Subject: Drive drums for our washdown conveyors

Hello,

We build belt conveyors for meat and vegetable plants. Our outside gearmotors collect dirt and get hosed to death, so we want a stainless drum motor: a driving drum with its motor and gearing sealed inside. We would take 1,000 a year and need to stay under 1,100 dollars each.

The belt is modular plastic, 400 mm wide. It runs on our own sprockets, which slide along a 127 mm drum and are driven through three slots, 120 degrees apart, 7 mm wide and 7 mm deep. We need 1,500 N of pull, reckoned at the drum's surface, for two shifts a day. Speed at that same surface should be about 0.2 m/s; anything from 0.17 to 0.23 will do. The belt must run both ways.

The frame has two brackets, each 20 mm thick and 540 mm apart inside, with 20 mm slots that hold a square shaft end still. Outside one bracket there is 80 mm of room for the electrical connection. Two fitters lift the drum in by hand, so keep it below 32 kg.

Supply is 480 V, three-phase, 60 Hz. Our electricians connect the cable at the drum, through a 1/2 NPT fitting. Depending on the line, the cable comes from below or from either side. Our starter needs a signal if the motor overheats.

Drums are foamed and hosed every night, so we need IP66 and no paint or plating outside. Rooms range from -20 to 35 °C. Our workshop must be able to change the shaft seals on the bench without taking the motor out of the drum.

Regards,
Conveyor engineering

## Design

**What the belt asks of the motor**

A pull of 1,500 N at a radius of 63.5 mm is 95 N m. At 0.2 m/s a 127 mm drum turns at 30 rpm, so the belt takes 300 W. I allow about 12 per cent for gears and seals, an estimate until it is measured. That makes 340 W, and I take a 370 W four-pole motor with a nameplate speed of 1,740 rpm. Its torque is 370 / 182 = 2.03 N m. I size the gears for that torque without losses: 113 N m at the drum, or 1,780 N at its surface.

**Fifty-six to one inside a 121 mm bore**

From 1,740 to about 30 rpm I need a ratio near 58. With a last stage of 3.75, a two-stage train leaves 15.5 for the first. An 11-tooth pinion would then need a wheel of 170 teeth, 170 mm across at module 1, which doesn't go into the drum. Two planetary stages would fit, but with three planets each they need ten gears and two carriers. The price rules that out. Three plain stages need six gears: 11:49, 15:50 and 16:60, together 55.7 to 1.

The last wheel is an internal gear on the drum, so the output pinion can sit off centre. The two gear shafts lie 31.9 and 33 mm from the axis, both below it, so that their wheels dip in 0.95 litres of oil. The second wheel reaches 33 + 26.4 = 59.4 mm from the axis. The tube's own bore has a radius of 59 mm, so I bore the shell to 121 mm for 135 mm at the gear end. That leaves 1.1 mm round the wheel.

This layout works only one way up, and a square shaft fits its bracket four ways. An arrow in the shaft's end shows the fitter which way is right.

The first stage is helical. Its thrust is 2.03 N m / 5.85 mm × tan 20° = 126 N, and it changes sides when the belt reverses. The rotor's front bearing is therefore held between a shoulder and a circlip, and a wave washer at the rear bearing takes up the play.

Grinding hardened flanks would cost too much here. The first stage and the internal gear are nitrided 31CrMoV9, which keeps its shape after cutting. The second stage has the highest flank stress and is case-hardened 16MnCr5, like the output pinion. The pinions are hobbed with a 0.005 mm crown against uneven contact.

**A standing core instead of a through shaft**

A 25 mm shaft right through would be stiff, but it would fill the centre, where the rotor's pinion is only 14.3 mm across its tips. So I use two shaft ends and let the motor and gear castings join them. Gear cover, gear housing, stator and motor flange are screwed into one standing body. The cover and motor flange are ductile iron, since shafts are pressed and keyed into them; the housing is grey iron. At this volume sand castings need only cheap patterns.

With the belt in the middle, each end carries 890 N. The bearing sits 53 mm from the middle of the bracket, so the moment is 47 N m and a 25 mm shaft sees about 31 MPa before the keyway is counted. In reverse, the output pinion's push on the drum raises this to about 135 N m, or 88 MPa, at the gear cover. The key takes 113 N m / 12.5 mm = 9 kN on 20 × 3 mm, or 150 MPa.

The stator is 96 mm across and 110 mm long. That leaves room for four M5 tie screws beside it, whose heads end 2.2 mm inside the shell's bore. The rotor cage is cast in A380. It has more resistance than pure aluminium, so the motor slips more: I expect about 1,640 rpm at full load.

**Getting torque into the shell**

Only the gear end drives the shell. If the belt jams, the motor may give some 8 N m before it stalls, or 450 N m at the drum. The gear flange is 0.1 mm larger than its seat. The stretched 2.9 mm wall presses with about 7.6 MPa, which at a friction of 0.15 holds some 400 N m, or 240 at the loosest fit of 0.06 mm. That is too little for a jam, so a further 8 mm of spigot is bonded with retaining compound. Each MPa of shear there adds about 170 N m, so it must bear 1.3 MPa hot, which is to be tested.

The far flange must come off for service. Screws into the thin shell wall would have nothing to hold, and a second pressed flange would shut the motor in. Six M6 screws instead draw a loose ring against a wire ring in a shell groove. The inside may reach 1.25 bar when warm, which pushes on the flange with 1.4 kN. The wall behind that groove is 1.65 mm. The screws' preload, some 20 kN, loads the groove far more and is still to be reckoned with.

Three 6 mm rods are welded along the shell as keys for the sprockets. The stitches stay within the rods' width so that sprockets slide past. Welding pulls the tube, so the seats are bored afterwards. At 127 mm the general tolerance would let the outside reach 127.5 mm and stop a sprocket, and the pressed flange swells the shell's end by up to 0.13 mm. So the tube is turned to 126.8 mm before the rods go on, with nothing above and 0.25 mm below allowed, and the flanges' rims likewise. The tube must be bought large enough outside to clean up at that size, since one of 127 mm leaves only 0.1 mm a side. Each finished drum must let a slotted 127 mm ring slide along it.

**Keeping oil in and the hose out**

Sprockets hold the belt off the shell, so the belt carries little heat away, and I expect the oil to pass 100 °C. The bare shell can then burn a hand, so the conveyor needs a fixed guard over it, at some cost in access for hosing. Rubber seals that touch it are FKM. The shafts are 17-4PH, which at about 30 HRC is too soft for a seal lip, so each carries a hardened 420 race with 0.03 mm of press. At -20 °C the shaft shrinks about 0.002 mm more than the race, and it still grips.

A standing disc covers each lip. It sits on an O-ring and can be hooked off, after which the lip seal comes out from outside. The drum's two O-rings are squeezed from 2.5 to 2 mm.

**The cable's three directions**

A round box sits outside one bracket, on the end of a hollow shaft. Its set screw runs in a track that stops it 90 degrees either side of downward. Six leads pass through a rubber plug and 12 mm of resin, so oil can't follow them. Two of them belong to a thermal switch in the winding, which opens at 135 °C, below the insulation's 155 °C.

Flanges, box and discs are turned from solid 304 bar. Stainless castings would be lighter, but the mass limit leaves room and bar needs no patterns or search for leaks. Bearings, lip seals, O-rings, circlips, terminals and screws are bought.

**Order of assembly**

The stator is wound and clamped between its castings with the rotor inside. The leads are threaded and potted. The intermediate shaft is turned into mesh, then the gear cover goes on with its shaft and output gears. The gear flange follows with bearing and internal gear. The core passes through the warmed shell and the flange is pressed home. Then come the far flange, lip seals, discs and box, a leak test, oil and a run under load.

**Check against the brief**

- Pull 1,500 N: 95 N m with 12 per cent loss needs 1.94 N m from the rotor, 4 per cent under its 2.03. Not shown, since the loss is a guess: it is to be tested, and above 15 per cent the motor must be stronger. The full 1,780 N would overload the nameplate.
- Speed: 0.21 m/s at 1,740 rpm and about 0.20 at 1,640. Met; the slip is to be tested.
- Both directions: two swapped phases reverse it, and the rotor's thrust is held either way. Met.
- Sprockets and belt: shell turned to 126.8 mm at most, 126.93 at its pressed end, for sprockets that fit 127; rods 6 mm wide and high, 472 mm long. Met in size when cold; at 100 °C the shell is 0.17 mm larger. How far the welds pull the tube, and with it the sliding fit, cold and hot, is to be tested.
- Brackets: the squares span 536 to 588 mm, and the brackets 540 to 580. Met in length. At 20 mm the general tolerance of ±0.2 mm would allow a flat of 20.2 mm, which can't enter a 20 mm slot, so the flats are 19.8 mm and none is above 20. Met in width; a flat of 19.6 mm has 0.4 mm of play, so the knock when the belt reverses is to be tested.
- Room outside: 67 mm of 80, over the screw heads. Met.
- Mass: 27.3 kg against 32. Met.
- Supply, 1/2 NPT fitting, three cable directions and heat signal: met, the last only if the starter's coil circuit keeps to the switch's 250 V, which the buyer must tell us. The port is tapped straight, so fittings need sealant.
- Seals changed on the bench: met; the box comes off first at its end.
- No paint or plating outside: bare stainless, one copper washer and the edge of the box's silicone gasket. Met.
- Guard against burns: missed. The hot shell is still bare.
- IP66, two-shift running under the guard, which holds heat in, and -20 to 35 °C: to be tested. The bearings' life at two shifts must be calculated.
- Price: not costed against the 1,100 dollars, which must precede release. Unground flanks, six plain gears, sand castings and bar stock serve it; the 17-4PH shafts add to it.

Weak spots remain. Flank stress in the second stage is estimated at 1,280 MPa against 1,320 allowed, and that relies on the pinions' lead correction, so I'll measure it on the first pieces. In a jam each square sees 225 N m if the two share it evenly, about 140 MPa in shear, and one that touches its slot first sees more. Even 140 MPa is more than annealed 304 bears without yielding, so the shafts are of a stronger steel; this still needs a test with the bar as bought. The first wheel's key would then see about 670 MPa if its press fit carried nothing, which is more than C45 bears. The tolerances let that fit shrink to 0.001 mm, so it must be made tighter, then tested too. A square that takes all 450 N m sees about 280 MPa, or about 300 on the hollow shaft with its 11 mm bore, which calls for a yield of 300 / 0.58 = 517 MPa in tension. The stall torque is a guess, so both shafts are 17-4PH stainless bar in condition H1150, which yields at 725 MPa or more, two fifths above that. It comes close to 304 against rust but costs more. That shaft's key would see 450 / 113 × 150 = 600 MPa without help from its press fit, and the iron round it yields at about 370. The loosest fit must be shown to carry the rest, or the key and its hub lengthened, and each end must also be tested alone under the full 450 N m. The shaft must be mounted within 30 degrees of its arrow. The drum has no brake and coasts to rest. Taking out the gear flange means heating the shell's end to 250 °C. Oil inside could then burn or burst the drum, so it must be drained and the far flange taken off first, and the heat must come from an induction heater, not a flame, with the fumes of the bond and the FKM O-ring drawn off. An overhaul sheet with these steps in this order has yet to be written for each drum.

The guard is still to be designed, and the model that follows doesn't have it. For its shape we need the sprockets' diameter, the belt's path and the fixing points on the frame from the buyer, and we must work out how much air it has to let past the shell. We must also ask what heat the sprockets and belt stand. We won't release the drum until the guard is settled. The induction coil and its heating time must be found by trial before the first overhaul.

design.py (build123d, millimetres) builds the pieces and their assembly, and ends with product, the parts list, where each made piece names the folder of its shop programs. Its other words: bodies: what moves as one, the first standing still; joins: how the copies of a body hold; joints: a tree, each at 0 in the pose drawn; after: joints that move first; holds_by: the pair that keeps a setting, or hand, or load; stops: copies that meet at the end of a range; couples: gears, screws, belts and cables; springs: their two ends; order: each copy with the way it comes from, and how far; show: about six seconds of the product at work; stands: false if it is held, hung or bolted down; mounted: what a wall, door or bench holds; along: threaded on before the wire is fixed; part_of: the larger machine; in_place: wound, tied or threaded where it sits; carries: the load of its use; yearly: how many are made in a year; spec: the ratings, loads, sizes and flows of such a product; lead: screwed in along its way; harnesses: wires and cables with their ends, holds and runs, cut to length; fills: oil, gas, sand, potting or vacuum in a vessel, not drawn; tolerances: datums, sizes and fits that matter, by piece. Part 1 of 2:

FILE: design.py
"""Stainless drum motor, 127 x 500, 370 W, 31 rpm, with key rods for belt sprockets.

Each piece has its axis along its own z. Stations (.._Z) run along the drum from the shell's nearer end, outward positive.
"""
from math import acos, atan2, cos, degrees, pi, radians, sin, tan

from build123d import *


# Fits, on the diameter
PRESS, LIGHT_PRESS, JOURNAL_PRESS, SHELL_PRESS, SLIP = 0.04, 0.02, 0.01, 0.1, 0.04
RACE_PRESS = 0.03  # the seal races stay tight in frost, when the shafts shrink more than they do
EDGE, CENTRE_DEPTH = 0.5, 3  # chamfer of turned edges, depth of centre holes
CLEAR = {4: 4.5, 5: 5.5, 6: 6.6}  # clearance holes
# Circlips DIN 471 and 472: the groove's floor and width, the ring's thickness, radial width and gap
SHAFT_CLIP, WHEEL_CLIP, BOX_CLIP = (28.6, 1.6, 1.5, 3.5, 4), (19, 1.3, 1.2, 2.6, 3.5), (17, 1.3, 1.2, 2.4, 3.3)
BEARING_CLIP, ROTOR_CLIP = (65, 2.15, 2, -5.5, 9), (37, 1.6, 1.5, -3.4, 7)
NEEDLE_CLIP = (31.2, 1.6, 1.5, -2.3, 7)  # lugless snap ring SB 30 behind the large needle bearing

# Shell and key rods
SHELL_D, SHELL_L = 126.8, 492  # sprockets for 127 still pass where welds pull the shell and the pressed flange swells it
SHELL_BORE, SEAT_D, SEAT_L, GEAR_SEAT_L = 118, 121, 25, 135  # the tube's own bore is left only where nothing fits it
SPRING_WIRE, SPRING_GROOVE_W, SPRING_Z, SPRING_ARC = 2.5, 2.65, -13, 340
ROD_D, ROD_L = 6, 472
ROD_ANGLES = (90, 210, 330)
BEADS, BEAD_PITCH, BEAD_D, BEAD_L, BEAD_RISE = 6, 90, 3, 10, 1

# End flanges
RIM_T, BOSS_D, BOSS_H, RECESS_D = 4, 92, 4, 56
RECESS_Z, HUB_D, HUB_Z = 4, 72, -32
GEAR_SPIGOT_L, PRESSED_L, BOLTED_L = 28, 20, 10  # spigots; the gear flange's is bonded beyond its press fit
CORD, CORD_GROOVE_D, CORD_GROOVE_W, CORD_Z = 2.5, 117, 3.15, -4.5  # O-ring 117 x 2.5
BOLT_R, BOLTS, FLANGE_SCREW, FLANGE_SCREW_L = 53, 6, 6, 25  # tightened to 4 N m
PRY_D, PRY_R, PRY_DEPTH, PRY_ANGLES = 12, 67, 1.5, (30, 210)  # notches to lever the bolted flange off
PLUG_D, PLUG_PITCH, PLUG_L, PLUG_ANGLE, SEAL_RING_T = 8, 1, 8, 90, 1  # oil port M8 x 1 for a DIN 908 plug
MOUNT_D, MOUNT_BORE, MOUNT_T, MOUNT_CONE = 120.7, 90, 10, 1.5  # mounting ring
MOUNT_Z = SPRING_Z - SPRING_WIRE * cos(pi / 4) + MOUNT_CONE + (SEAT_D - MOUNT_D) / 2  # its cone bears on the spring ring
BEARING_BORE, BEARING_D, BEARING_W, BEARING_Z = 30, 62, 16, -27  # ISO 15 seats for a 6206, whose lowest balls run in the oil
SEAL_D, SEAL_W, SEAL_Z, RIB_BORE = 47, 7, -6, 44  # DIN 3760 seat; a rib stops seal and bearing
RACE_D, RACE_BORE, RACE_L = 29.9, 26, 9  # 30 h11: the bearing slides off over it
DISC_D, DISC_FACE = 54, 9
DISC_Z, DISC_STEP_D, DISC_STEP_L, DRIP_D, DRIP_W, DRIP_Z = 2, 46, 3, 50, 1.6, 2.4  # the step enters the seal's seat; a hook takes the drip groove
DISC_CORD, DISC_GROOVE_D, DISC_GROOVE_W = 1.5, 27.4, 2  # the disc sits on an O-ring 25 x 1.5

# Shafts: the squares go into the brackets' 20 mm slots, which the general tolerance of 0.2 mm never lets them exceed
SHAFT_D, SHAFT_Z, SQUARE, SQUARE_L = 25, 48, 19.8, 26
CORNER_D, RAMP_ANGLE = 24.2, 15  # the disc's O-ring clears the square's corners, then rides up an ISO 3601-2 lead-in
ARROW_TIP, ARROW_TAILS, ARROW_W, ARROW_DEPTH = (0, 6), [(-3, 2), (0, -6), (3, 2)], 1.5, 0.3  # mounted with the arrow up, the wheels dip in the oil
COLLAR_D, NECK_D, NECK_L, SHANK_L, HOLLOW_D = 35, 28, 4, 33, 32
FLOAT_IN, FLOAT_OUT = 2, 0.5  # room for the far bearing to float, and for its disc
LEAD_BORE, LEAD_SLOT, LEAD_SLOT_Z, TIE_Z = 11, (30, 8), -82, -112
SHAFT_KEY, FIRST_KEY, SECOND_KEY = (8, 7, 28, 4, 3.3), (4, 4, 10, 2.5, 1.8), (6, 6, 18, 3.5, 2.8)  # DIN 6885 b, h, l, t1, t2

# Reducer, 55.7 : 1. Module, teeth, profile shift and helix angle
ROTOR_TEETH, FIRST_TEETH = (1, 11, 0.4, 20), (1, 49, -0.4, -20)
MIDDLE_TEETH, SECOND_TEETH, SECOND_CENTRES = (1, 15, 0.5, 0), (1, 50, 0.5, 0), 33.4
OUTPUT_TEETH, RING_TEETH = (1.5, 16, 0.6, 0), (1.5, 60, 0.6, 0)
PRESSURE_ANGLE, ADDENDUM, BACKLASH = 20, 0.9, 0.06  # short tips keep a land over 0.4 modules; each gear's share of backlash
CROWN, TAPER = 0.005, 0.001  # pinion flanks are crowned; overhung ones also fall away, a mm of width, toward their bearing; too fine to draw
FIRST_W, SECOND_W, RING_W, ROTOR_PINION_W, OUTPUT_PINION_W = 12, 22, 18, 13, 19.5
SMALL_NEEDLE, LARGE_NEEDLE, NEEDLE_SUNK = (12, 18, 12), (22, 30, 16), 0.5  # seats for HK1212 (ISO 3245) and NK22/16 (ISO 1206)
JOURNAL_D, MAIN_JOURNAL_D, JOURNAL_L = SMALL_NEEDLE[0], LARGE_NEEDLE[0], 14
THRUST_T, END_PLAY = 1, 0.5
SECOND_BORE, SECOND_SEAT_L = 20, 25
RING_D, RING_BORE, RING_L, RING_REGISTER = 120, 89, 24, 97  # internal gear
RING_SCREW, RING_SCREW_L, RING_SCREW_R, RING_SINK, RING_TAP = 5, 25, 54.5, (9, 5.5), 9
PIN_D, PIN_L, PIN_DEPTH, PIN_ANGLES = 5, 24, 10, (90, 270)

# Iron castings
DRAFT, CAST_R = 2, 2.5
COVER_Z, COVER_L, CHAMBER = -54, 76, 42
PLATE_D, PLATE_T, GATE_FLAT, PAD_H, PAD_R, COVER_BOSS_R, KEYWAY_BULGE = 116, 10, 56, 3, 18.5, 22, 6
WALL_R, WALL_T, WALL_ANGLES, DOWEL_ANGLES = 38, 15, (5, 62, 118, 175), (33, 147)
COVER_SCREW, COVER_SCREW_L, COVER_SINK, DOWEL_D, DOWEL_L, DOWEL_DEPTH = 6, 65, (12, 1.5), 6, 16, 9
CUP_D, CUP_DEPTH, CUP_HUB_D, CUP_HUB_H, CUP_RIM_D, CUP_RIM_T, SKIRT = 88, 28, 48, 10, 114, 5, 5
HOUSING_L, PASSAGE_D = 42, 30
BACK_L, BACK_HUB_D, MOTOR_FLANGE_L, WINDOW_D, WINDOW_R, WINDOW_ANGLES = 35, 46, 70, 13, 34, (0, 180)
TIE_SCREW, TIE_R, TIE_ANGLES = 5, 52.5, (45, 135, 225, 315)

# Four-pole cage motor, insulation class F
STATOR_D, STATOR_BORE, STACK_L, AIR_GAP = 96, 56, 110, 0.3
SLOTS, SLOT_CIRCLE_R, SLOT_R, SLOT_FLANK, SLOT_MOUTH = 24, 37.8, 3.15, 8.2, 2
LINER_T, WEDGE_LEG, CUFF, OVERHANG, COIL_BORE, COIL_D, SEPARATOR_D = 0.25, 3, 3, 24, 60, 82, 71
CONDUCTORS, WIRE_D = 112, 0.53  # in each slot
SWITCH, SWITCH_R = (4, 8, 16), 39  # thermal switch, laced into the end turns
BARS, SKEW, BAR_CIRCLE_R, BAR_R, BAR_FLANK, END_RING_D, END_RING_BORE, END_RING_L = 22, 15, 25, 1.95, 9, 54.6, 30, 6.5
CORE_BORE, CORE_COLLAR_D, ROTOR_NECK_D = 20, 22, 9.9
ROTOR_JOURNAL_D, ROTOR_BEARING_D, ROTOR_BEARING_W, ROTOR_SHOULDER, WAVE_H = 17, 35, 10, 23, 1.7  # ISO 15 seats for a 6003

# Junction box
BOX_D, BOX_L, BOX_OFF, BOX_SWING, LID_T, GASKET_T = 88, 54, 22, -55, 5, 2
LID_SCREW, LID_SCREW_L, LID_SCREW_R, LID_ANGLES = 4, 12, 40, (45, 135, 225, 315)
SET_SCREW, SET_SCREW_L, SET_SCREW_Z = 8, 12, 7
BOX_BORE, BOX_FLOOR, GASKET_SQUEEZE, BOX_TAP = 72, 24, 0.4, 9  # the cover's screws squeeze the gasket at 1 N m
STUB_D, STUB_L, NOSE_D, NOSE_Z, BOX_PLAY, LEAD_IN = SQUARE, 24, 18, 13, 0.4, 0.8  # the shaft's end in the box, no wider than the flats
WELL_D, WELL_Z = 27, 20  # room for the circlip that keeps the box on
SWING, TRACK_R, TRACK_W, TRACK_ARC, TRACK_CUTTER = 90, 8, 8, 194, 16  # the set screw's track lets the box swing either way
STUB_CORD, STUB_GROOVE_D, STUB_GROOVE_W, STUB_CORD_Z = 2, 15, 2.65, 17  # O-ring 15 x 2
PORT_D, PORT_PITCH, PORT_Z, PORT_PLUG_L = 21.2, 1.814, 35.5, 10  # power entry 1/2-14 NPSM, straight at the gauge size of 1/2 NPT, whose fittings go in with sealant
POLE_PITCH, TERMINAL_Y, TERMINAL_W, TERMINAL_H, TERMINAL_WIRE_H, TERMINAL_SCREW = 10, -5, 19, 7.4, 3.9, 3
POLES = {"T1": -2, "U": -1, "V": 0, "W": 1, "T2": 2}
EARTH_SCREW, EARTH_SCREW_L, WASHER_T, BOX_EARTHS, FRAME_EARTH = 4, 8, 0.8, [(26, 13), (-26, 13)], (0, -34)  # motor's and supply's earth
LEAD_D, LEAD_HOLE, LEAD_R, LEAD_ANGLES = 1.7, 1.5, 3.2, (150, 210, 270, 330, 30, 90)
LEAD_SEAT_D, LEAD_SEAT_Z, LEAD_SEAL_D, LEAD_SEAL_L, POTTING_L = 12, 5, 13, 6, 12  # the seal spaces the leads and dams the resin


def polar(r, angle):
    return r * cos(radians(angle)), r * sin(radians(angle))


def circle_of(r, angles):
    return [polar(r, a) for a in angles]


def pitch_r(teeth):
    return teeth[0] * teeth[1] / 2 / cos(radians(teeth[3]))


def tip_d(teeth):
    return round(2 * (pitch_r(teeth) + teeth[0] * (ADDENDUM + teeth[2])), 1)


# Both gear shafts hang below the axis, so that their wheels dip in the oil
FIRST_CENTRES = pitch_r(ROTOR_TEETH) + pitch_r(FIRST_TEETH)
THIRD_CENTRES = pitch_r(RING_TEETH) - pitch_r(OUTPUT_TEETH)
SPREAD = degrees(acos((FIRST_CENTRES**2 + THIRD_CENTRES**2 - SECOND_CENTRES**2) / (2 * FIRST_CENTRES * THIRD_CENTRES)))
MIDDLE_ANGLE, OUTPUT_ANGLE = 270 - SPREAD / 2, 270 + SPREAD / 2
MIDDLE_AT, OUTPUT_AT = polar(FIRST_CENTRES, MIDDLE_ANGLE), polar(THIRD_CENTRES, OUTPUT_ANGLE)

JOINT_Z = COVER_Z - COVER_L  # where gear cover and gear housing meet
STATOR_Z = JOINT_Z - HOUSING_L
BACK_HUB_Z = -SHELL_L - STATOR_Z + STACK_L + MOTOR_FLANGE_L  # counted from the shell's far end
FLOOR, PLATE_TOP = CHAMBER + PAD_H, CHAMBER + PAD_H + PLATE_T  # these and the next three lines count from the joint
FIRST_FACE, SECOND_FACE = THRUST_T + END_PLAY, CHAMBER - THRUST_T - END_PLAY - SECOND_W
FIRST_SHOULDER, SECOND_SHOULDER, OUTPUT_SHOULDER = FIRST_FACE + FIRST_W, SECOND_FACE + SECOND_W, COVER_L + THRUST_T
NEEDLE_STOP = COVER_L - NEEDLE_SUNK - LARGE_NEEDLE[2]
ROTOR_SEAT = ROTOR_SHOULDER + ROTOR_BEARING_W  # from the stator's end
ROTOR_D, ROTOR_JOURNAL = STATOR_BORE - 2 * AIR_GAP, ROTOR_JOURNAL_D + JOURNAL_PRESS
BEARING_SEAT, SMALL_SEAT, LARGE_SEAT = (d - LIGHT_PRESS for d in (BEARING_D, SMALL_NEEDLE[1], LARGE_NEEDLE[1]))
BEARING_JOURNAL, BEARING_FACE, SPIGOT_D = BEARING_BORE - JOURNAL_PRESS, BEARING_Z + BEARING_W, SEAT_D - 2 * SLIP  # the standing inner rings slide
RACE_Z, DISC_T = DISC_Z - RACE_L, DISC_FACE - DISC_Z
RAMP_L = (SHAFT_D - CORNER_D) / 2 / tan(radians(RAMP_ANGLE))
SLOT_TOP = -SLOT_R * sin(pi / SLOTS) - SLOT_FLANK * cos(pi / SLOTS)  # from the middle of the slot's round bottom
WEDGE_HALF = (SLOT_R - LINER_T) / cos(pi / SLOTS) + SLOT_TOP * tan(pi / SLOTS)
SWITCH_AT = Pos(0, SWITCH_R, -STACK_L / 2 - OVERHANG) * Rot(0, 0, 90)  # on the winding, at the top
BOLT_ANGLES = range(0, 360, 360 // BOLTS)
DRAIN_ANGLES = [PLUG_ANGLE + a for a in BOLT_ANGLES]
TERMINAL_HOLES = [(side * 1.5 * POLE_PITCH, TERMINAL_Y) for side in (-1, 1)]


def outline(z, *steps, inside=False):
    """A turned outline as (radius, z) points: steps of (diameter, end[, chamfer]) from z on, with each standing edge chamfered."""
    out, beyond = (-1, 1000) if inside else (1, 0)
    sizes, points = [beyond, *(step[0] for step in steps), beyond], []
    for before, after, (d, end, *edge) in zip(sizes, sizes[2:], steps):
        edge, = edge or [EDGE]
        first, last = (min(edge, max(out * (d - other) / 2, 0)) for other in (before, after))
        points += [(d / 2 - out * first, z), (d / 2, z + edge * (first > 0)), (d / 2, end - edge * (last > 0)), (d / 2 - out * last, end)]
        z = end
    return list(dict.fromkeys((round(r, 4), round(z, 4)) for r, z in points))


def shaft_end(out=0):
    """The steps for bearing, race, disc and square on both fixed shafts."""
    return ((BEARING_JOURNAL, RACE_Z + out, 0.3), (RACE_BORE + RACE_PRESS, DISC_Z + out - EDGE, 1),
            (SHAFT_D, SHAFT_Z - SQUARE_L, RAMP_L), (CORNER_D, SHAFT_Z))


# Turned outlines
FLANGE_FACE = (SHELL_D, RIM_T), (BOSS_D, RIM_T + BOSS_H, BOSS_H)
SHELL_OUT = outline(-SHELL_L, (SHELL_D, 0))
SHELL_IN = outline(-SHELL_L, (SEAT_D, SEAT_L - SHELL_L, 1), (SHELL_BORE, -GEAR_SEAT_L, 0), (SEAT_D, 0, 1), inside=True)
GEAR_FLANGE_OUT = outline(HUB_Z, (RING_REGISTER - SLIP, -GEAR_SPIGOT_L), (SPIGOT_D, -PRESSED_L), (SEAT_D + SHELL_PRESS, 0), *FLANGE_FACE)
BOLTED_FLANGE_OUT = outline(HUB_Z, (HUB_D, -BOLTED_L), (SPIGOT_D, 0), *FLANGE_FACE)
FLANGE_IN = outline(HUB_Z, (BEARING_SEAT, BEARING_FACE), (RIB_BORE, SEAL_Z, 0), (SEAL_D, RECESS_Z), (RECESS_D, RIM_T + BOSS_H, 0.3), inside=True)
MOUNT_OUT, MOUNT_IN = outline(-MOUNT_T, (MOUNT_D, 0, MOUNT_CONE)), outline(-MOUNT_T, (MOUNT_BORE, 0, 0), inside=True)
RACE_OUT, RACE_IN = outline(0, (RACE_D, RACE_L, 0.8)), outline(0, (RACE_BORE, RACE_L, 0.3), inside=True)
DISC_OUT, DISC_IN = outline(0, (DISC_D, DISC_T - DISC_STEP_L, 0.3), (DISC_STEP_D, DISC_T, 0.3)), outline(0, (SHAFT_D + 2 * SLIP, DISC_T, 0.3), inside=True)
GEAR_SHAFT_OUT = outline(COVER_Z - SHANK_L, (SHAFT_D + PRESS, COVER_Z, 1), (NECK_D, COVER_Z + NECK_L, 0), (COLLAR_D, BEARING_Z, 0.3), *shaft_end())
HOLLOW_SHAFT_OUT = outline(BACK_HUB_Z - SHANK_L, (SHAFT_D + PRESS, BACK_HUB_Z, 1), (HOLLOW_D, BEARING_Z - FLOAT_IN, 0.3), *shaft_end(FLOAT_OUT),
                           (STUB_D - SLIP, SHAFT_Z + NOSE_Z), (NOSE_D - SLIP, SHAFT_Z + STUB_L))
HOLLOW_SHAFT_IN = outline(BACK_HUB_Z - SHANK_L, (LEAD_BORE, SHAFT_Z + LEAD_SEAT_Z, 0), (LEAD_SEAT_D, SHAFT_Z + STUB_L, LEAD_IN), inside=True)
HOUSING_OUT = outline(-SKIRT, (CUP_RIM_D, CUP_RIM_T), (STATOR_D, HOUSING_L))
HOUSING_IN = outline(-SKIRT, (STATOR_D, 0), (CUP_HUB_D, CUP_DEPTH - CUP_HUB_H, 0), (ROTOR_BEARING_D, ROTOR_SEAT), (PASSAGE_D, HOUSING_L), inside=True)
MOTOR_FLANGE_OUT = outline(-SKIRT, (CUP_RIM_D, CUP_RIM_T), (STATOR_D, BACK_L), (BACK_HUB_D, MOTOR_FLANGE_L))
MOTOR_FLANGE_IN = outline(-SKIRT, (STATOR_D, 0), (CUP_HUB_D, CUP_DEPTH - CUP_HUB_H, 0), (ROTOR_BEARING_D, ROTOR_SEAT + WAVE_H), (SHAFT_D, MOTOR_FLANGE_L), inside=True)
ROTOR_SHAFT_OUT = outline(-STACK_L - ROTOR_SEAT, (ROTOR_JOURNAL, -STACK_L - ROTOR_SHOULDER), (CORE_BORE + PRESS, 0, 0.3), (CORE_COLLAR_D, ROTOR_SHOULDER, 0.3),
                          (ROTOR_JOURNAL, ROTOR_SEAT), (ROTOR_NECK_D, HOUSING_L + THRUST_T), (tip_d(ROTOR_TEETH), HOUSING_L + THRUST_T + ROTOR_PINION_W, 0.3))
MIDDLE_PINION_OUT = outline(FIRST_FACE - JOURNAL_L, (JOURNAL_D, FIRST_FACE), (JOURNAL_D + LIGHT_PRESS, FIRST_SHOULDER), (tip_d(MIDDLE_TEETH), CHAMBER - THRUST_T, 0.3),
                            (JOURNAL_D, CHAMBER - THRUST_T + JOURNAL_L))
OUTPUT_PINION_OUT = outline(THRUST_T - JOURNAL_L, (JOURNAL_D, SECOND_SHOULDER - SECOND_SEAT_L), (SECOND_BORE + LIGHT_PRESS, SECOND_SHOULDER, 0.3),
                            (MAIN_JOURNAL_D, OUTPUT_SHOULDER, 0.3), (tip_d(OUTPUT_TEETH), OUTPUT_SHOULDER + OUTPUT_PINION_W))
FIRST_WHEEL_OUT, FIRST_WHEEL_IN = outline(0, (tip_d(FIRST_TEETH), FIRST_W)), outline(0, (JOURNAL_D, FIRST_W), inside=True)
SECOND_WHEEL_OUT, SECOND_WHEEL_IN = outline(0, (tip_d(SECOND_TEETH), SECOND_W)), outline(0, (SECOND_BORE, SECOND_W, 0.3), inside=True)
RING_OUT, RING_IN = outline(0, (RING_D, RING_L)), outline(0, (RING_BORE, RING_W, 0), (RING_REGISTER, RING_L), inside=True)
BOX_OUT, BOX_IN = outline(0, (BOX_D, BOX_L)), outline(BOX_FLOOR, (BOX_BORE, BOX_L, 0), inside=True)
LID_OUT = outline(0, (BOX_D, LID_T))

UP = (Align.CENTER, Align.CENTER, Align.MIN)
DOWN = (Align.CENTER, Align.CENTER, Align.MAX)


# Features that several pieces share
def turned(outside, inside=None, mode=Mode.ADD):
    """Revolves the section between two outlines, or between one and the axis."""
    with BuildSketch(Plane.XZ) as section:
        Polygon(*outside, *reversed(inside or [(0, outside[0][1]), (0, outside[-1][1])]), align=None)
    revolve(section.sketch, Axis.Z, mode=mode)


def ring(bore, d, z, length, mode=Mode.ADD):
    turned(outline(z, (d, z + length, 0)), outline(z, (bore, z + length, 0)), mode)


def groove(inner_d, outer_d, middle, width):
    ring(inner_d, outer_d, middle - width / 2, width, Mode.SUBTRACT)


def clip_groove(clip, face, way):
    """The groove of a circlip that bears on the face at z from above (1) or below (-1)."""
    floor, width, _, radial, _ = clip
    groove(*sorted((floor, floor + 2 * radial)), face + way * width / 2, width)


def twisted(face, z, length, angle):
    """A face drawn along z and turned as it goes; it stands unturned half way."""
    return Solid.extrude_linear_with_rotation(Pos(0, 0, z) * Rot(0, 0, -angle / 2) * face, (0, 0, z), (0, 0, length), angle)


def holes(places, d, z, depth):
    """Holes from the face at z; a negative depth goes down."""
    with Locations(*[(x, y, z + depth / 2) for x, y in places]):
        Cylinder(d / 2, abs(depth), mode=Mode.SUBTRACT)


def centre_holes(outside):
    for z, turn in (outside[0][1], 0), (outside[-1][1], 180):
        with Locations(Pos(0, 0, z) * Rot(turn, 0, 0)):
            Cone(CENTRE_DEPTH * tan(pi / 6), 0, CENTRE_DEPTH, align=UP, mode=Mode.SUBTRACT)


def key_seat(key, d, middle):
    width, height, length, depth, _ = key
    with BuildSketch(Plane.YZ.offset(d / 2 - depth)) as seat:
        with Locations((0, middle)):
            SlotOverall(length, width, rotation=90)
    extrude(seat.sketch, height, mode=Mode.SUBTRACT)


def keyway(key, d, length):
    Box(d / 2 + key[4], key[0], length, align=(Align.MIN, Align.CENTER, Align.MIN), mode=Mode.SUBTRACT)


def square_end():
    with BuildSketch(Plane.XY.offset(SHAFT_Z)) as flats:
        Circle(SHAFT_D)
        Rectangle(SQUARE, SQUARE, mode=Mode.SUBTRACT)
    extrude(flats.sketch, -SQUARE_L, mode=Mode.SUBTRACT)


def flank(teeth, internal=False):
    """Radius and half angle along an involute tooth, from its root outward; for an internal gear, along a gap."""
    module, count, shift, helix = teeth
    slope, r = tan(radians(PRESSURE_ANGLE)), pitch_r(teeth)
    alpha = atan2(slope, cos(radians(helix)))
    base, root, top = r * cos(alpha), r + (shift - 1.25) * module, r + (shift + (1.25 if internal else 1)) * module
    thickness = 2 * r / count * (pi / 2 + 2 * shift * slope) + (BACKLASH if internal else -BACKLASH)
    start = max(base, root + 0.2 * module)
    radii = [start + (top - start) * (i / 5) ** 1.5 for i in range(6)]
    points = [(x, degrees(thickness / 2 / r + tan(alpha) - alpha - tan(acos(base / x)) + acos(base / x))) for x in radii]
    return [(root, points[0][1] + degrees(0.6 * (start - root) / root)), *points]


def cut_teeth(teeth, z, width, internal=False):
    """Cuts teeth into a blank. Half way along, a tooth, or an internal gear's gap, lies on +x."""
    side, step, helix = flank(teeth, internal), 360 / teeth[1], radians(teeth[3])
    with BuildSketch() as gaps:
        if not internal:
            Circle(tip_d(teeth))
        with BuildLine():
            for i in range(teeth[1]):
                rise, fall = ([polar(r, i * step + way * a) for r, a in side] for way in (-1, 1))
                Spline(rise[1:])
                Line(rise[-1], fall[-1])
                Spline(fall[:0:-1])
                Polyline(fall[1], fall[0], *[polar(r, (i + 1) * step - a) for r, a in side[:2]])
        make_face(mode=Mode.ADD if internal else Mode.SUBTRACT)
    if helix:
        run = width + 2 * EDGE
        add(twisted(gaps.face(), z - EDGE, run, degrees(run * tan(helix) / pitch_r(teeth))), mode=Mode.SUBTRACT)
    else:
        extrude(Pos(0, 0, z) * gaps.sketch, width, dir=(0, 0, 1), mode=Mode.SUBTRACT)


def slot_face(r, length=SLOT_FLANK, count=SLOTS):
    """A pear-shaped slot between parallel teeth, about the middle of its round bottom; it narrows toward -x."""
    lean = 180 / count
    x, y = polar(r, 90 + lean)
    dx, dy = polar(length, 180 + lean)
    with BuildSketch() as slot:
        with BuildLine():
            ThreePointArc((x, -y), (r, 0), (x, y))
            Polyline((x, y), (x + dx, y + dy), (x + dx, -y - dy), (x, -y))
        make_face()
    return slot.sketch


def wedge_face():
    """The cap that shuts a slot; its legs lap the liner from inside."""
    dx, dy = polar(WEDGE_LEG, 180 / SLOTS)
    with BuildSketch() as cap:
        with BuildLine():
            FilletPolyline((SLOT_TOP + dx, WEDGE_HALF + dy), (SLOT_TOP, WEDGE_HALF), (SLOT_TOP, -WEDGE_HALF), (SLOT_TOP + dx, -WEDGE_HALF - dy), radius=2 * LINER_T)
            offset(amount=LINER_T, side=Side.LEFT)
        make_face()
    return cap.sketch


def rotor_bars(mode):
    bar = twisted(Pos(BAR_CIRCLE_R, 0) * slot_face(BAR_R, BAR_FLANK, BARS).face(), -STACK_L / 2 - EDGE, STACK_L + 2 * EDGE, SKEW)
    with PolarLocations(0, BARS):
        add(bar, mode=mode)


def cup_hollow(mode=Mode.SUBTRACT):
    """The as-cast room for the winding's end in both motor castings."""
    lean, hub_z = tan(radians(DRAFT)), CUP_DEPTH - CUP_HUB_H
    with BuildSketch(Plane.XZ) as section:
        Polygon((0, -2 * SKIRT), (CUP_D / 2 + 2 * SKIRT * lean, -2 * SKIRT), (CUP_D / 2 - CUP_DEPTH * lean, CUP_DEPTH),
                (CUP_HUB_D / 2, CUP_DEPTH), (CUP_HUB_D / 2 - (CUP_HUB_H + CAST_R) * lean, hub_z - CAST_R), (0, hub_z - CAST_R), align=None)
        fillet([v for v in section.vertices() if v.X > 0 and v.Y > 0], CAST_R)
    revolve(section.sketch, Axis.Z, mode=mode)


def flange_body(outside):
    turned(outside, FLANGE_IN)
    groove(CORD_GROOVE_D, SHELL_D, CORD_Z, CORD_GROOVE_W)
    clip_groove(BEARING_CLIP, BEARING_Z, -1)


def cover_casting(stock=0):
    """The gear cover as cast: a plate with a half-round wall and a thrust pad below it, and the bearing boss above."""
    with BuildPart() as casting:
        with BuildSketch(Plane.XY.offset(PLATE_TOP)):
            Circle(PLATE_D / 2)
        extrude(amount=-PLATE_T, taper=DRAFT)
        with BuildSketch(Plane.XY.offset(FLOOR)):
            with BuildLine(mode=Mode.PRIVATE):
                arc = CenterArc((0, 0), WALL_R, WALL_ANGLES[0], WALL_ANGLES[-1] - WALL_ANGLES[0])
            SlotArc(arc, WALL_T)
        extrude(amount=-FLOOR - stock, taper=DRAFT)
        for z, r, height in (FLOOR, PAD_R, -PAD_H - stock), (PLATE_TOP, COVER_BOSS_R, COVER_L - PLATE_TOP + stock):
            with BuildSketch(Plane.XY.offset(z)):
                Polygon((0, 0), MIDDLE_AT, OUTPUT_AT, (KEYWAY_BULGE, 0), align=None)
                offset(amount=r)
            extrude(amount=height, taper=DRAFT)
        sides = casting.faces().filter_by(Plane.XY).filter_by_position(Axis.Z, FLOOR - 0.1, PLATE_TOP + 0.1)
        fillet([edge for face in sides for wire in face.inner_wires() for edge in wire.edges()], CAST_R)
    return casting.part


# The drum
def make_shell():
    with BuildPart() as shell:
        turned(SHELL_OUT, SHELL_IN)
        groove(SHELL_BORE, SEAT_D + SPRING_WIRE, -SHELL_L - SPRING_Z, SPRING_GROOVE_W)
    return shell.part


def make_key_rod():
    with BuildPart() as rod:
        Cylinder(ROD_D / 2, ROD_L)
        fillet(rod.edges().filter_by(GeomType.CIRCLE), ROD_D / 2 - EDGE)
    return rod.part


def make_weld_bead():
    """A stitch in the corner between rod and shell, which touch along z. It keeps within the rod's width, so that sprockets slide past."""
    with BuildPart() as bead:
        with Locations((BEAD_RISE, (ROD_D - BEAD_D) / 2)):
            Cylinder(BEAD_D / 2, BEAD_L)
        fillet(bead.edges().filter_by(GeomType.CIRCLE), BEAD_D / 3)
        for x in ROD_D / 2, -SHELL_D / 2:
            with Locations((x, 0)):
                Cylinder(abs(x), 2 * BEAD_L, mode=Mode.SUBTRACT)
    return bead.part


def make_gear_flange():
    with BuildPart() as flange:
        flange_body(GEAR_FLANGE_OUT)
        holes(circle_of(RING_SCREW_R, BOLT_ANGLES), RING_SCREW, -GEAR_SPIGOT_L, RING_TAP)
        holes(circle_of(RING_SCREW_R, PIN_ANGLES), PIN_D, -GEAR_SPIGOT_L, PIN_DEPTH)
    return flange.part


def make_bolted_flange():
    with BuildPart() as flange:
        flange_body(BOLTED_FLANGE_OUT)
        holes(circle_of(BOLT_R, BOLT_ANGLES), CLEAR[FLANGE_SCREW], RIM_T, -RIM_T - BOLTED_L)
        holes([polar(BOLT_R, PLUG_ANGLE)], PLUG_D, RIM_T, -RIM_T - BOLTED_L)
        holes(circle_of(PRY_R, PRY_ANGLES), PRY_D, 0, PRY_DEPTH)
    return flange.part


def make_mounting_ring():
    with BuildPart() as mount:
        turned(MOUNT_OUT, MOUNT_IN)
        holes(circle_of(BOLT_R, BOLT_ANGLES), FLANGE_SCREW, 0, -MOUNT_T)
        holes(circle_of(BOLT_R, DRAIN_ANGLES), PLUG_D, 0, -MOUNT_T)  # one of them lies behind the oil plug
    return mount.part


def make_spring_ring():
    with BuildPart() as spring:
        Torus(SEAT_D / 2, SPRING_WIRE / 2, major_angle=SPRING_ARC)
    return spring.part


def make_internal_gear():
    with BuildPart() as gear:
        turned(RING_OUT, RING_IN)
        cut_teeth(RING_TEETH, 0, RING_W, internal=True)
        holes(circle_of(RING_SCREW_R, BOLT_ANGLES), CLEAR[RING_SCREW], 0, RING_L)
        holes(circle_of(RING_SCREW_R, BOLT_ANGLES), RING_SINK[0], 0, RING_SINK[1])
        holes(circle_of(RING_SCREW_R, PIN_ANGLES), PIN_D, 0, RING_L)
    return gear.part


# The fixed core
def make_gear_shaft():
    with BuildPart() as shaft:
        turned(GEAR_SHAFT_OUT)
        square_end()
        chamfer(shaft.edges().filter_by(GeomType.LINE).group_by(Axis.Z)[-1], EDGE)
        key_seat(SHAFT_KEY, SHAFT_D, COVER_Z - SHANK_L / 2)
        clip_groove(SHAFT_CLIP, BEARING_FACE, 1)
        with BuildSketch(Plane.XY.offset(SHAFT_Z)):
            for tail in ARROW_TAILS:
                SlotCenterPoint((Vector(ARROW_TIP) + tail) / 2, tail, ARROW_W)
        extrude(amount=-ARROW_DEPTH, mode=Mode.SUBTRACT)
    return shaft.part


def make_hollow_shaft():
    with BuildPart() as shaft:
        turned(HOLLOW_SHAFT_OUT, HOLLOW_SHAFT_IN)
        square_end()
        key_seat(SHAFT_KEY, SHAFT_D, BACK_HUB_Z - SHANK_L / 2)
        with BuildSketch(Plane.XY.offset(SHAFT_Z + SET_SCREW_Z)):  # the set screw's track
            with BuildLine(mode=Mode.PRIVATE):
                arc = CenterArc((0, 0), TRACK_R + TRACK_CUTTER / 2, -TRACK_ARC / 2, TRACK_ARC)
            SlotArc(arc, TRACK_CUTTER)
        extrude(amount=TRACK_W / 2, both=True, mode=Mode.SUBTRACT)
        groove(STUB_GROOVE_D, SHAFT_D, SHAFT_Z + STUB_CORD_Z, STUB_GROOVE_W)
        clip_groove(BOX_CLIP, SHAFT_Z + WELL_Z + BOX_PLAY / 2, 1)
        with BuildSketch(Plane.YZ):  # where the leads enter
            with Locations((0, LEAD_SLOT_Z)):
                SlotOverall(*LEAD_SLOT, rotation=90)
        extrude(amount=HOLLOW_D, mode=Mode.SUBTRACT)
    return shaft.part


def make_seal_race():
    with BuildPart() as race:
        turned(RACE_OUT, RACE_IN)
    return race.part


def make_labyrinth_disc():
    with BuildPart() as disc:
        turned(DISC_OUT, DISC_IN)
        groove(DRIP_D, RECESS_D, DRIP_Z, DRIP_W)
        groove(SHAFT_D, DISC_GROOVE_D, DISC_T / 2, DISC_GROOVE_W)
    return disc.part


def make_gear_cover():
    with BuildPart() as cover:
        add(cover_casting())
        split(bisect_by=Plane.YZ.offset(GATE_FLAT), keep=Keep.BOTTOM)
        for place, d in ((0, 0), SHAFT_D), (MIDDLE_AT, SMALL_SEAT), (OUTPUT_AT, LARGE_SEAT):
            holes([place], d, 0, COVER_L)
        chamfer([wire.edge() for wire in cover.faces().sort_by(Axis.Z)[-1].inner_wires()], EDGE)
        holes([OUTPUT_AT], NEEDLE_CLIP[0], NEEDLE_STOP, -NEEDLE_CLIP[1])
        keyway(SHAFT_KEY, SHAFT_D, COVER_L)
        holes(circle_of(WALL_R, WALL_ANGLES), CLEAR[COVER_SCREW], 0, PLATE_TOP)
        holes(circle_of(WALL_R, WALL_ANGLES), COVER_SINK[0], PLATE_TOP, -COVER_SINK[1])
        holes(circle_of(WALL_R, DOWEL_ANGLES), DOWEL_D, 0, DOWEL_DEPTH)
    return cover.part


def make_gear_housing():
    with BuildPart() as housing:
        turned(HOUSING_OUT, HOUSING_IN)
        cup_hollow()
        clip_groove(ROTOR_CLIP, ROTOR_SHOULDER, -1)  # this bearing takes the helical pinion's thrust both ways
        through = CUP_DEPTH - CAST_R - HOUSING_L
        holes([MIDDLE_AT, OUTPUT_AT], SMALL_SEAT, HOUSING_L, through)
        holes(circle_of(WALL_R, WALL_ANGLES), COVER_SCREW, HOUSING_L, through)
        holes(circle_of(WALL_R, DOWEL_ANGLES), DOWEL_D, HOUSING_L, -DOWEL_DEPTH)
        holes(circle_of(TIE_R, TIE_ANGLES), TIE_SCREW, -SKIRT, SKIRT + CUP_RIM_T)
    return housing.part


def make_motor_flange():
    with BuildPart() as flange:
        turned(MOTOR_FLANGE_OUT, MOTOR_FLANGE_IN)
        cup_hollow()
        keyway(SHAFT_KEY, SHAFT_D, MOTOR_FLANGE_L)
        through = CUP_DEPTH - CAST_R - BACK_L
        holes(circle_of(WINDOW_R, WINDOW_ANGLES), WINDOW_D, BACK_L, through)  # leads above, oil below
        holes([FRAME_EARTH], EARTH_SCREW, BACK_L, through)
        holes(circle_of(TIE_R, TIE_ANGLES), CLEAR[TIE_SCREW], -SKIRT, SKIRT + CUP_RIM_T)
    return flange.part


# The motor
def make_stator_core(stock=0):
    slot = slot_face(SLOT_R)
    with BuildPart() as core:
        with BuildSketch():
            Circle((STATOR_D + PRESS + stock) / 2)
            Circle((STATOR_BORE - stock) / 2, mode=Mode.SUBTRACT)
            with PolarLocations(SLOT_CIRCLE_R, SLOTS):
                add(slot, mode=Mode.SUBTRACT)
            with PolarLocations(STATOR_BORE / 2, SLOTS):
                Rectangle(SLOT_FLANK, SLOT_MOUTH, mode=Mode.SUBTRACT)
        extrude(amount=STACK_L / 2, both=True)
    return core.part


def make_slot_liner():
    outer, inner = slot_face(SLOT_R), slot_face(SLOT_R - LINER_T, SLOT_FLANK + 1)
    with BuildPart() as liner:
        with BuildSketch():
            add(outer)
            add(inner, mode=Mode.SUBTRACT)
        extrude(amount=STACK_L / 2 + CUFF, both=True)
    return liner.part


def make_slot_wedge():
    with BuildPart() as wedge:
        extrude(wedge_face(), STACK_L / 2 + CUFF, both=True)
    return wedge.part


def make_phase_separator():
    with BuildPart() as separator:
        ring(SEPARATOR_D - 2 * LINER_T, SEPARATOR_D, CUFF, OVERHANG - CUFF)  # its ends lap
    return separator.part


def make_winding():
    side, separator = slot_face(SLOT_R - LINER_T, SLOT_FLANK - 2 * LINER_T) - wedge_face(), make_phase_separator()
    with BuildPart() as winding:
        with BuildSketch(Plane.XZ):
            with Locations(((COIL_D + COIL_BORE) / 4, (STACK_L + OVERHANG + CUFF) / 2)):
                RectangleRounded((COIL_D - COIL_BORE) / 2, OVERHANG - CUFF, LINER_T)
        revolve(axis=Axis.Z)
        add(Pos(0, 0, STACK_L / 2) * separator, mode=Mode.SUBTRACT)  # the phases cross in two tiers
        mirror(about=Plane.XY)
        with Locations(SWITCH_AT):
            Box(*SWITCH, align=UP, mode=Mode.SUBTRACT)
        with BuildSketch():
            with PolarLocations(SLOT_CIRCLE_R, SLOTS):
                add(side)
        extrude(amount=STACK_L / 2 + CUFF, both=True)
    return winding.part


def make_rotor_core(stock=0):
    with BuildPart() as core:
        ring(CORE_BORE - stock, ROTOR_D + stock, -STACK_L / 2, STACK_L)
        rotor_bars(Mode.SUBTRACT)
    return core.part


def make_rotor_cage():
    with BuildPart() as cage:
        with BuildSketch(Plane.XY.offset(STACK_L / 2)):
            Circle(END_RING_D / 2)
            Circle(END_RING_BORE / 2, mode=Mode.SUBTRACT)
        extrude(amount=END_RING_L, taper=2 * DRAFT)
        fillet(cage.edges().group_by(Axis.Z)[-1], 1)
        mirror(about=Plane.XY)
        rotor_bars(Mode.ADD)
    return cage.part


def make_rotor_shaft():
    with BuildPart() as shaft:
        turned(ROTOR_SHAFT_OUT)
        centre_holes(ROTOR_SHAFT_OUT)
        cut_teeth(ROTOR_TEETH, HOUSING_L + THRUST_T, ROTOR_PINION_W)
    return shaft.part


# The reducer
def make_first_wheel():
    with BuildPart() as wheel:
        turned(FIRST_WHEEL_OUT, FIRST_WHEEL_IN)
        keyway(FIRST_KEY, JOURNAL_D, FIRST_W)
        cut_teeth(FIRST_TEETH, 0, FIRST_W)
    return wheel.part


def make_intermediate_pinion():
    with BuildPart() as pinion:
        turned(MIDDLE_PINION_OUT)
        centre_holes(MIDDLE_PINION_OUT)
        key_seat(FIRST_KEY, JOURNAL_D, FIRST_FACE + FIRST_W / 2)
        cut_teeth(MIDDLE_TEETH, FIRST_SHOULDER, CHAMBER - THRUST_T - FIRST_SHOULDER)
    return pinion.part


def make_second_wheel():
    with BuildPart() as wheel:
        turned(SECOND_WHEEL_OUT, SECOND_WHEEL_IN)
        keyway(SECOND_KEY, SECOND_BORE, SECOND_W)
        cut_teeth(SECOND_TEETH, 0, SECOND_W)
    return wheel.part


def make_output_pinion():
    with BuildPart() as pinion:
        turned(OUTPUT_PINION_OUT)
        centre_holes(OUTPUT_PINION_OUT)
        clip_groove(WHEEL_CLIP, SECOND_FACE, -1)
        key_seat(SECOND_KEY, SECOND_BORE, SECOND_FACE + SECOND_W / 2)
        cut_teeth(OUTPUT_TEETH, OUTPUT_SHOULDER, OUTPUT_PINION_W)
    return pinion.part


# The junction box
SET_SCREW_HOLE = Pos(0, BOX_OFF, SET_SCREW_Z) * Rot(-90, 0, 0)  # z points out of the box
PORT_HOLE = Pos(0, 0, PORT_Z) * Rot(90, 0, 0)
STUB_DEPTH = NOSE_Z + BOX_PLAY


def make_junction_box():
    with BuildPart() as box:
        turned(BOX_OUT)
        turned(BOX_IN, mode=Mode.SUBTRACT)
        holes([(0, BOX_OFF)], STUB_D, 0, STUB_DEPTH)
        holes([(0, BOX_OFF)], NOSE_D, 0, WELL_Z)
        holes([(0, BOX_OFF)], WELL_D, WELL_Z, BOX_FLOOR - WELL_Z)
        with Locations((0, BOX_OFF, STUB_DEPTH)):  # lead-in for the O-ring, beyond the set screw's hole
            Cone(NOSE_D / 2 + LEAD_IN, NOSE_D / 2, LEAD_IN, align=UP, mode=Mode.SUBTRACT)
        with Locations(SET_SCREW_HOLE):
            Cylinder(SET_SCREW / 2, BOX_D, align=UP, mode=Mode.SUBTRACT)
        with Locations(PORT_HOLE):
            Cylinder(PORT_D / 2, BOX_D, align=UP, mode=Mode.SUBTRACT)
        holes(circle_of(LID_SCREW_R, LID_ANGLES), LID_SCREW, BOX_L, -BOX_TAP)
        holes(TERMINAL_HOLES, TERMINAL_SCREW, BOX_FLOOR, -BOX_TAP)
        holes(BOX_EARTHS, EARTH_SCREW, BOX_FLOOR, -BOX_TAP)
    return box.part


def make_box_cover():
    with BuildPart() as lid:
        turned(LID_OUT)
        holes(circle_of(LID_SCREW_R, LID_ANGLES), CLEAR[LID_SCREW], 0, LID_T)
    return lid.part


def make_box_gasket():
    with BuildPart() as gasket:
        ring(BOX_BORE, BOX_D, 0, GASKET_T)
        holes(circle_of(LID_SCREW_R, LID_ANGLES), CLEAR[LID_SCREW], 0, GASKET_T)
    return gasket.part


def make_lead_seal():
    with BuildPart() as seal:
        turned(outline(0, (LEAD_SEAL_D, LEAD_SEAL_L - 1), (LEAD_SEAL_D, LEAD_SEAL_L, 0)))
        holes(circle_of(LEAD_R, LEAD_ANGLES), LEAD_HOLE, 0, LEAD_SEAL_L)
    return seal.part


def make_potting():
    """Each lead is bared and tinned solid for 5 mm in the resin, so that no oil creeps between its strands."""
    with BuildPart() as resin:
        Cylinder(LEAD_SEAT_D / 2, POTTING_L, align=UP)
        holes(circle_of(LEAD_R, LEAD_ANGLES), LEAD_D, 0, POTTING_L)
    return resin.part


# Bought parts, to their catalogue sizes
def make_ring(bore, d, width):
    with BuildPart() as part:
        ring(bore, d, 0, width)
    return part.part


def make_o_ring(bore, cord):
    with BuildPart() as part:
        Torus((bore + cord) / 2, cord / 2)
    return part.part


def make_screw(d, length, socket, head=None):
    """A socket screw or plug. Its head is (diameter, height, rounding)."""
    with BuildPart() as screw:
        turned(outline(-length, (d, 0, 0.1 * d), *([(*head[:2], 0)] if head else [])))
        if head:
            fillet(screw.edges().sort_by(Axis.Z)[-1], head[2])
        with BuildSketch(screw.faces().sort_by(Axis.Z)[-1]):
            RegularPolygon(socket / 2, 6, major_radius=False)
        extrude(amount=-socket / 2, mode=Mode.SUBTRACT)
    return screw.part


def make_pin(d, length, bore=0):
    with BuildPart() as pin:
        Cylinder(d / 2, length, align=DOWN if bore else UP)
        chamfer(pin.edges().filter_by(GeomType.CIRCLE), 0.6)
        if bore:
            Hole(bore / 2)
            Box(0.6, d, length, align=(Align.CENTER, Align.MAX, Align.MAX), mode=Mode.SUBTRACT)
    return pin.part


def make_key(key):
    with BuildPart() as part:
        with BuildSketch():
            SlotOverall(key[2], key[0])
        extrude(amount=key[1])
        chamfer(part.edges().filter_by(Plane.XY), 0.2)
    return part.part


def make_needle_cup(bore, d, width):
    with BuildPart() as cup:
        Cylinder(d / 2, width, align=UP)
        fillet(cup.edges().filter_by(GeomType.CIRCLE), 0.8)
        Hole(bore / 2 + 0.4)
        groove(bore, d - 2, width / 2, width - 2)
    return cup.part


def make_needles(bore, d, width):
    with BuildPart() as needles:
        ring(bore + 0.02, d - 2.02, 1.1, width - 2.2)  # the room that needles and cage sweep
    return needles.part


def make_circlip(clip):
    """Sprung into its groove and thinning toward the gap; a negative width lies inside the groove's floor."""
    groove_d, _, t, width, gap = clip
    with BuildPart() as circlip:
        with BuildSketch():
            outer, inner = sorted([(groove_d / 2, 0), (groove_d / 2 + 0.8 * width, 0.2 * width)], reverse=True)
            for (r, y), mode in (outer, Mode.ADD), (inner, Mode.SUBTRACT):
                with Locations((0, y)):
                    Circle(r, mode=mode)
            Rectangle(gap, groove_d, align=(Align.CENTER, Align.MAX), mode=Mode.SUBTRACT)
        extrude(amount=t)
    return circlip.part


def make_lip_seal():
    r, outer = RACE_D / 2, SEAL_D / 2
    case = [(outer - 0.6, 0), (outer, 0.7), (outer, SEAL_W - 0.7), (outer - 0.6, SEAL_W), (outer - 2.3, SEAL_W), (outer - 2.3, 2)]
    lips = [(r + 1.5, 0), (r, 0.3), (r, 0.7), (r + 1.5, 1.5), (r, 5), (r + 1.6, 6.6), (r + 2.8, 5), (r + 2, 2)]
    with BuildPart() as seal:
        turned(case, lips)
    return seal.part


def make_wave_washer(bore=29, d=34.6, t=0.4):
    waves = [[(*polar(r, a), (WAVE_H - t) * (1 + cos(radians(3 * a))) / 2) for a in range(0, 360, 10)] for r in (bore / 2, d / 2)]
    with BuildPart() as washer:
        extrude(Face.make_surface_from_curves(*[Edge.make_spline(wave, periodic=True) for wave in waves]), t, dir=(0, 0, 1))
    return washer.part


def make_thermal_switch():
    with BuildPart() as switch:
        Box(*SWITCH, align=UP)
        fillet(switch.edges().filter_by(Axis.Z), 1)
    return switch.part


def make_terminal_strip():
    with BuildPart() as strip:
        Box(len(POLES) * POLE_PITCH - 1, TERMINAL_W, TERMINAL_H, align=UP)
        with GridLocations(POLE_PITCH, 9.6, len(POLES), 2):  # towers round the clamp screws
            Cylinder(3.45, 15.5, align=UP)
            with Locations((0, 0, 15.5)):
                Hole(2.65, 1.5)
        with GridLocations(POLE_PITCH, 0, len(POLES) - 1, 1):
            Hole(1.6)
        with GridLocations(POLE_PITCH, 0, len(POLES), 1), Locations(Pos(0, 0, TERMINAL_WIRE_H) * Rot(90, 0, 0)):
            Hole(1.75)
    return strip.part


# Places. DRUM has z along the axis toward the gear end and y up; FAR, REAR and BOX look the other way
def meshed(turn, teeth, at, mate, mate_at):
    """The turn of a gear that meshes with another one outside it."""
    line = degrees(atan2(mate_at[1] - at[1], mate_at[0] - at[0]))
    return line + 180 + (180 - (turn - line) * teeth[1]) / mate[1]


def keyed(key, d, z):
    return Pos(d / 2 - key[3], 0, z) * Rot(0, 90, 0)


def around(frame, r, angles, z):
    return [frame * Pos(x, y, z) for x, y in circle_of(r, angles)]


FLIP, KEY_UP = Rot(0, 180, 0), Rot(0, 0, 90)
DRUM = Pos(0, 0, SHELL_D / 2) * Plane.YZ.location
FAR = DRUM * Pos(0, 0, -SHELL_L) * FLIP
ENDS, SHAFT_ENDS = (DRUM, FAR), (DRUM, FAR * Pos(0, 0, FLOAT_OUT))
JOINT, FRONT = DRUM * Pos(0, 0, JOINT_Z), DRUM * Pos(0, 0, STATOR_Z)

STATOR, REAR = FRONT * Pos(0, 0, -STACK_L / 2), FRONT * Pos(0, 0, -STACK_L) * FLIP * KEY_UP
RING = DRUM * Pos(0, 0, -GEAR_SPIGOT_L - RING_L)
OUTPUT_TURN = OUTPUT_ANGLE * (1 - RING_TEETH[1] / OUTPUT_TEETH[1])
MIDDLE_TURN = meshed(OUTPUT_TURN, SECOND_TEETH, OUTPUT_AT, MIDDLE_TEETH, MIDDLE_AT)
OUTPUT, MIDDLE = JOINT * Pos(*OUTPUT_AT) * Rot(0, 0, OUTPUT_TURN), JOINT * Pos(*MIDDLE_AT) * Rot(0, 0, MIDDLE_TURN)
ROTOR = FRONT * Rot(0, 0, meshed(MIDDLE_TURN, FIRST_TEETH, MIDDLE_AT, ROTOR_TEETH, (0, 0)))
ROTOR_BEARINGS = [FRONT * Pos(0, 0, ROTOR_SHOULDER), REAR * Pos(0, 0, ROTOR_SHOULDER)]
SMALL_NEEDLES = [MIDDLE * Pos(0, 0, -NEEDLE_SUNK) * FLIP, OUTPUT * Pos(0, 0, -NEEDLE_SUNK) * FLIP, MIDDLE * Pos(0, 0, CHAMBER + NEEDLE_SUNK)]
MAIN_NEEDLE = OUTPUT * Pos(0, 0, COVER_L - NEEDLE_SUNK) * FLIP
RODS = [DRUM * Rot(0, 0, a) * Pos(SHELL_D / 2, 0, -SHELL_L / 2) for a in ROD_ANGLES]
STITCHES = [Rot(side, 0, 0) * Pos(0, 0, (i - (BEADS - 1) / 2) * BEAD_PITCH) for side in (0, 180) for i in range(BEADS)]
BOX = FAR * Rot(0, 0, BOX_SWING) * Pos(0, -BOX_OFF, SHAFT_Z)
LEAD_SEAL, LID = FAR * Pos(0, 0, SHAFT_Z + LEAD_SEAT_Z), BOX * Pos(0, 0, BOX_L + GASKET_T - GASKET_SQUEEZE)
TIE_SCREW_L = STACK_L + 2 * CUP_RIM_T

if __name__ == "__main__":
    rod, bead, liner, wedge, race, disc = make_key_rod(), make_weld_bead(), make_slot_liner(), make_slot_wedge(), make_seal_race(), make_labyrinth_disc()
    shaft_key, small_thrust, large_thrust = make_key(SHAFT_KEY), make_ring(12.1, 26, THRUST_T), make_ring(22.1, 36, THRUST_T)
    earths = [REAR * Pos(*FRAME_EARTH, BACK_L), *[BOX * Pos(*at, BOX_FLOOR) for at in BOX_EARTHS]]
    assembly = Compound(children=[
        DRUM * make_shell(),  # Shell-1
        *[at * Pos(ROD_D / 2, 0) * rod for at in RODS],  # Key rod
        *[at * stitch * bead for at in RODS for stitch in STITCHES],  # Weld bead
        DRUM * make_gear_flange(),  # Gear flange-1
        FAR * make_bolted_flange(),  # Bolted flange-1
        FAR * Pos(0, 0, MOUNT_Z) * make_mounting_ring(),  # Mounting ring-1
        FAR * Pos(0, 0, SPRING_Z) * make_spring_ring(),  # Spring ring-1
        *[at * make_ring(6.7, 10, SEAL_RING_T) for at in around(FAR, BOLT_R, BOLT_ANGLES, RIM_T)],  # Sealing washer
        *[at * make_screw(FLANGE_SCREW, FLANGE_SCREW_L, 4, (10.5, 3.3, 2.8)) for at in around(FAR, BOLT_R, BOLT_ANGLES, RIM_T + SEAL_RING_T)],  # Flange screw, thread lock
        FAR * Pos(*polar(BOLT_R, PLUG_ANGLE), RIM_T) * make_ring(8.2, 12, SEAL_RING_T),  # Plug washer-1
        FAR * Pos(*polar(BOLT_R, PLUG_ANGLE), RIM_T + SEAL_RING_T) * make_screw(PLUG_D, PLUG_L, 4, (12, 3, 0.5)),  # Oil plug-1
        *[end * Pos(0, 0, CORD_Z) * make_o_ring(CORD_GROOVE_D, CORD) for end in ENDS],  # Flange O-ring
        *[end * Pos(0, 0, BEARING_Z) * make_ring(BEARING_BORE, 40.2, BEARING_W) for end in ENDS],  # Shell bearing inner
        *[end * Pos(0, 0, BEARING_Z) * make_ring(40.7, BEARING_D, BEARING_W) for end in ENDS],  # Shell bearing outer
        *[end * Pos(0, 0, BEARING_Z) * FLIP * make_circlip(BEARING_CLIP) for end in ENDS],  # Bore circlip
        DRUM * Pos(0, 0, BEARING_FACE) * make_circlip(SHAFT_CLIP),  # Bearing circlip-1
        *[end * Pos(0, 0, SEAL_Z + SEAL_W) * FLIP * make_lip_seal() for end in ENDS],  # Lip seal
        *[end * Pos(0, 0, RACE_Z) * race for end in SHAFT_ENDS],  # Seal race
        *[end * Pos(0, 0, DISC_FACE) * FLIP * disc for end in SHAFT_ENDS],  # Labyrinth disc
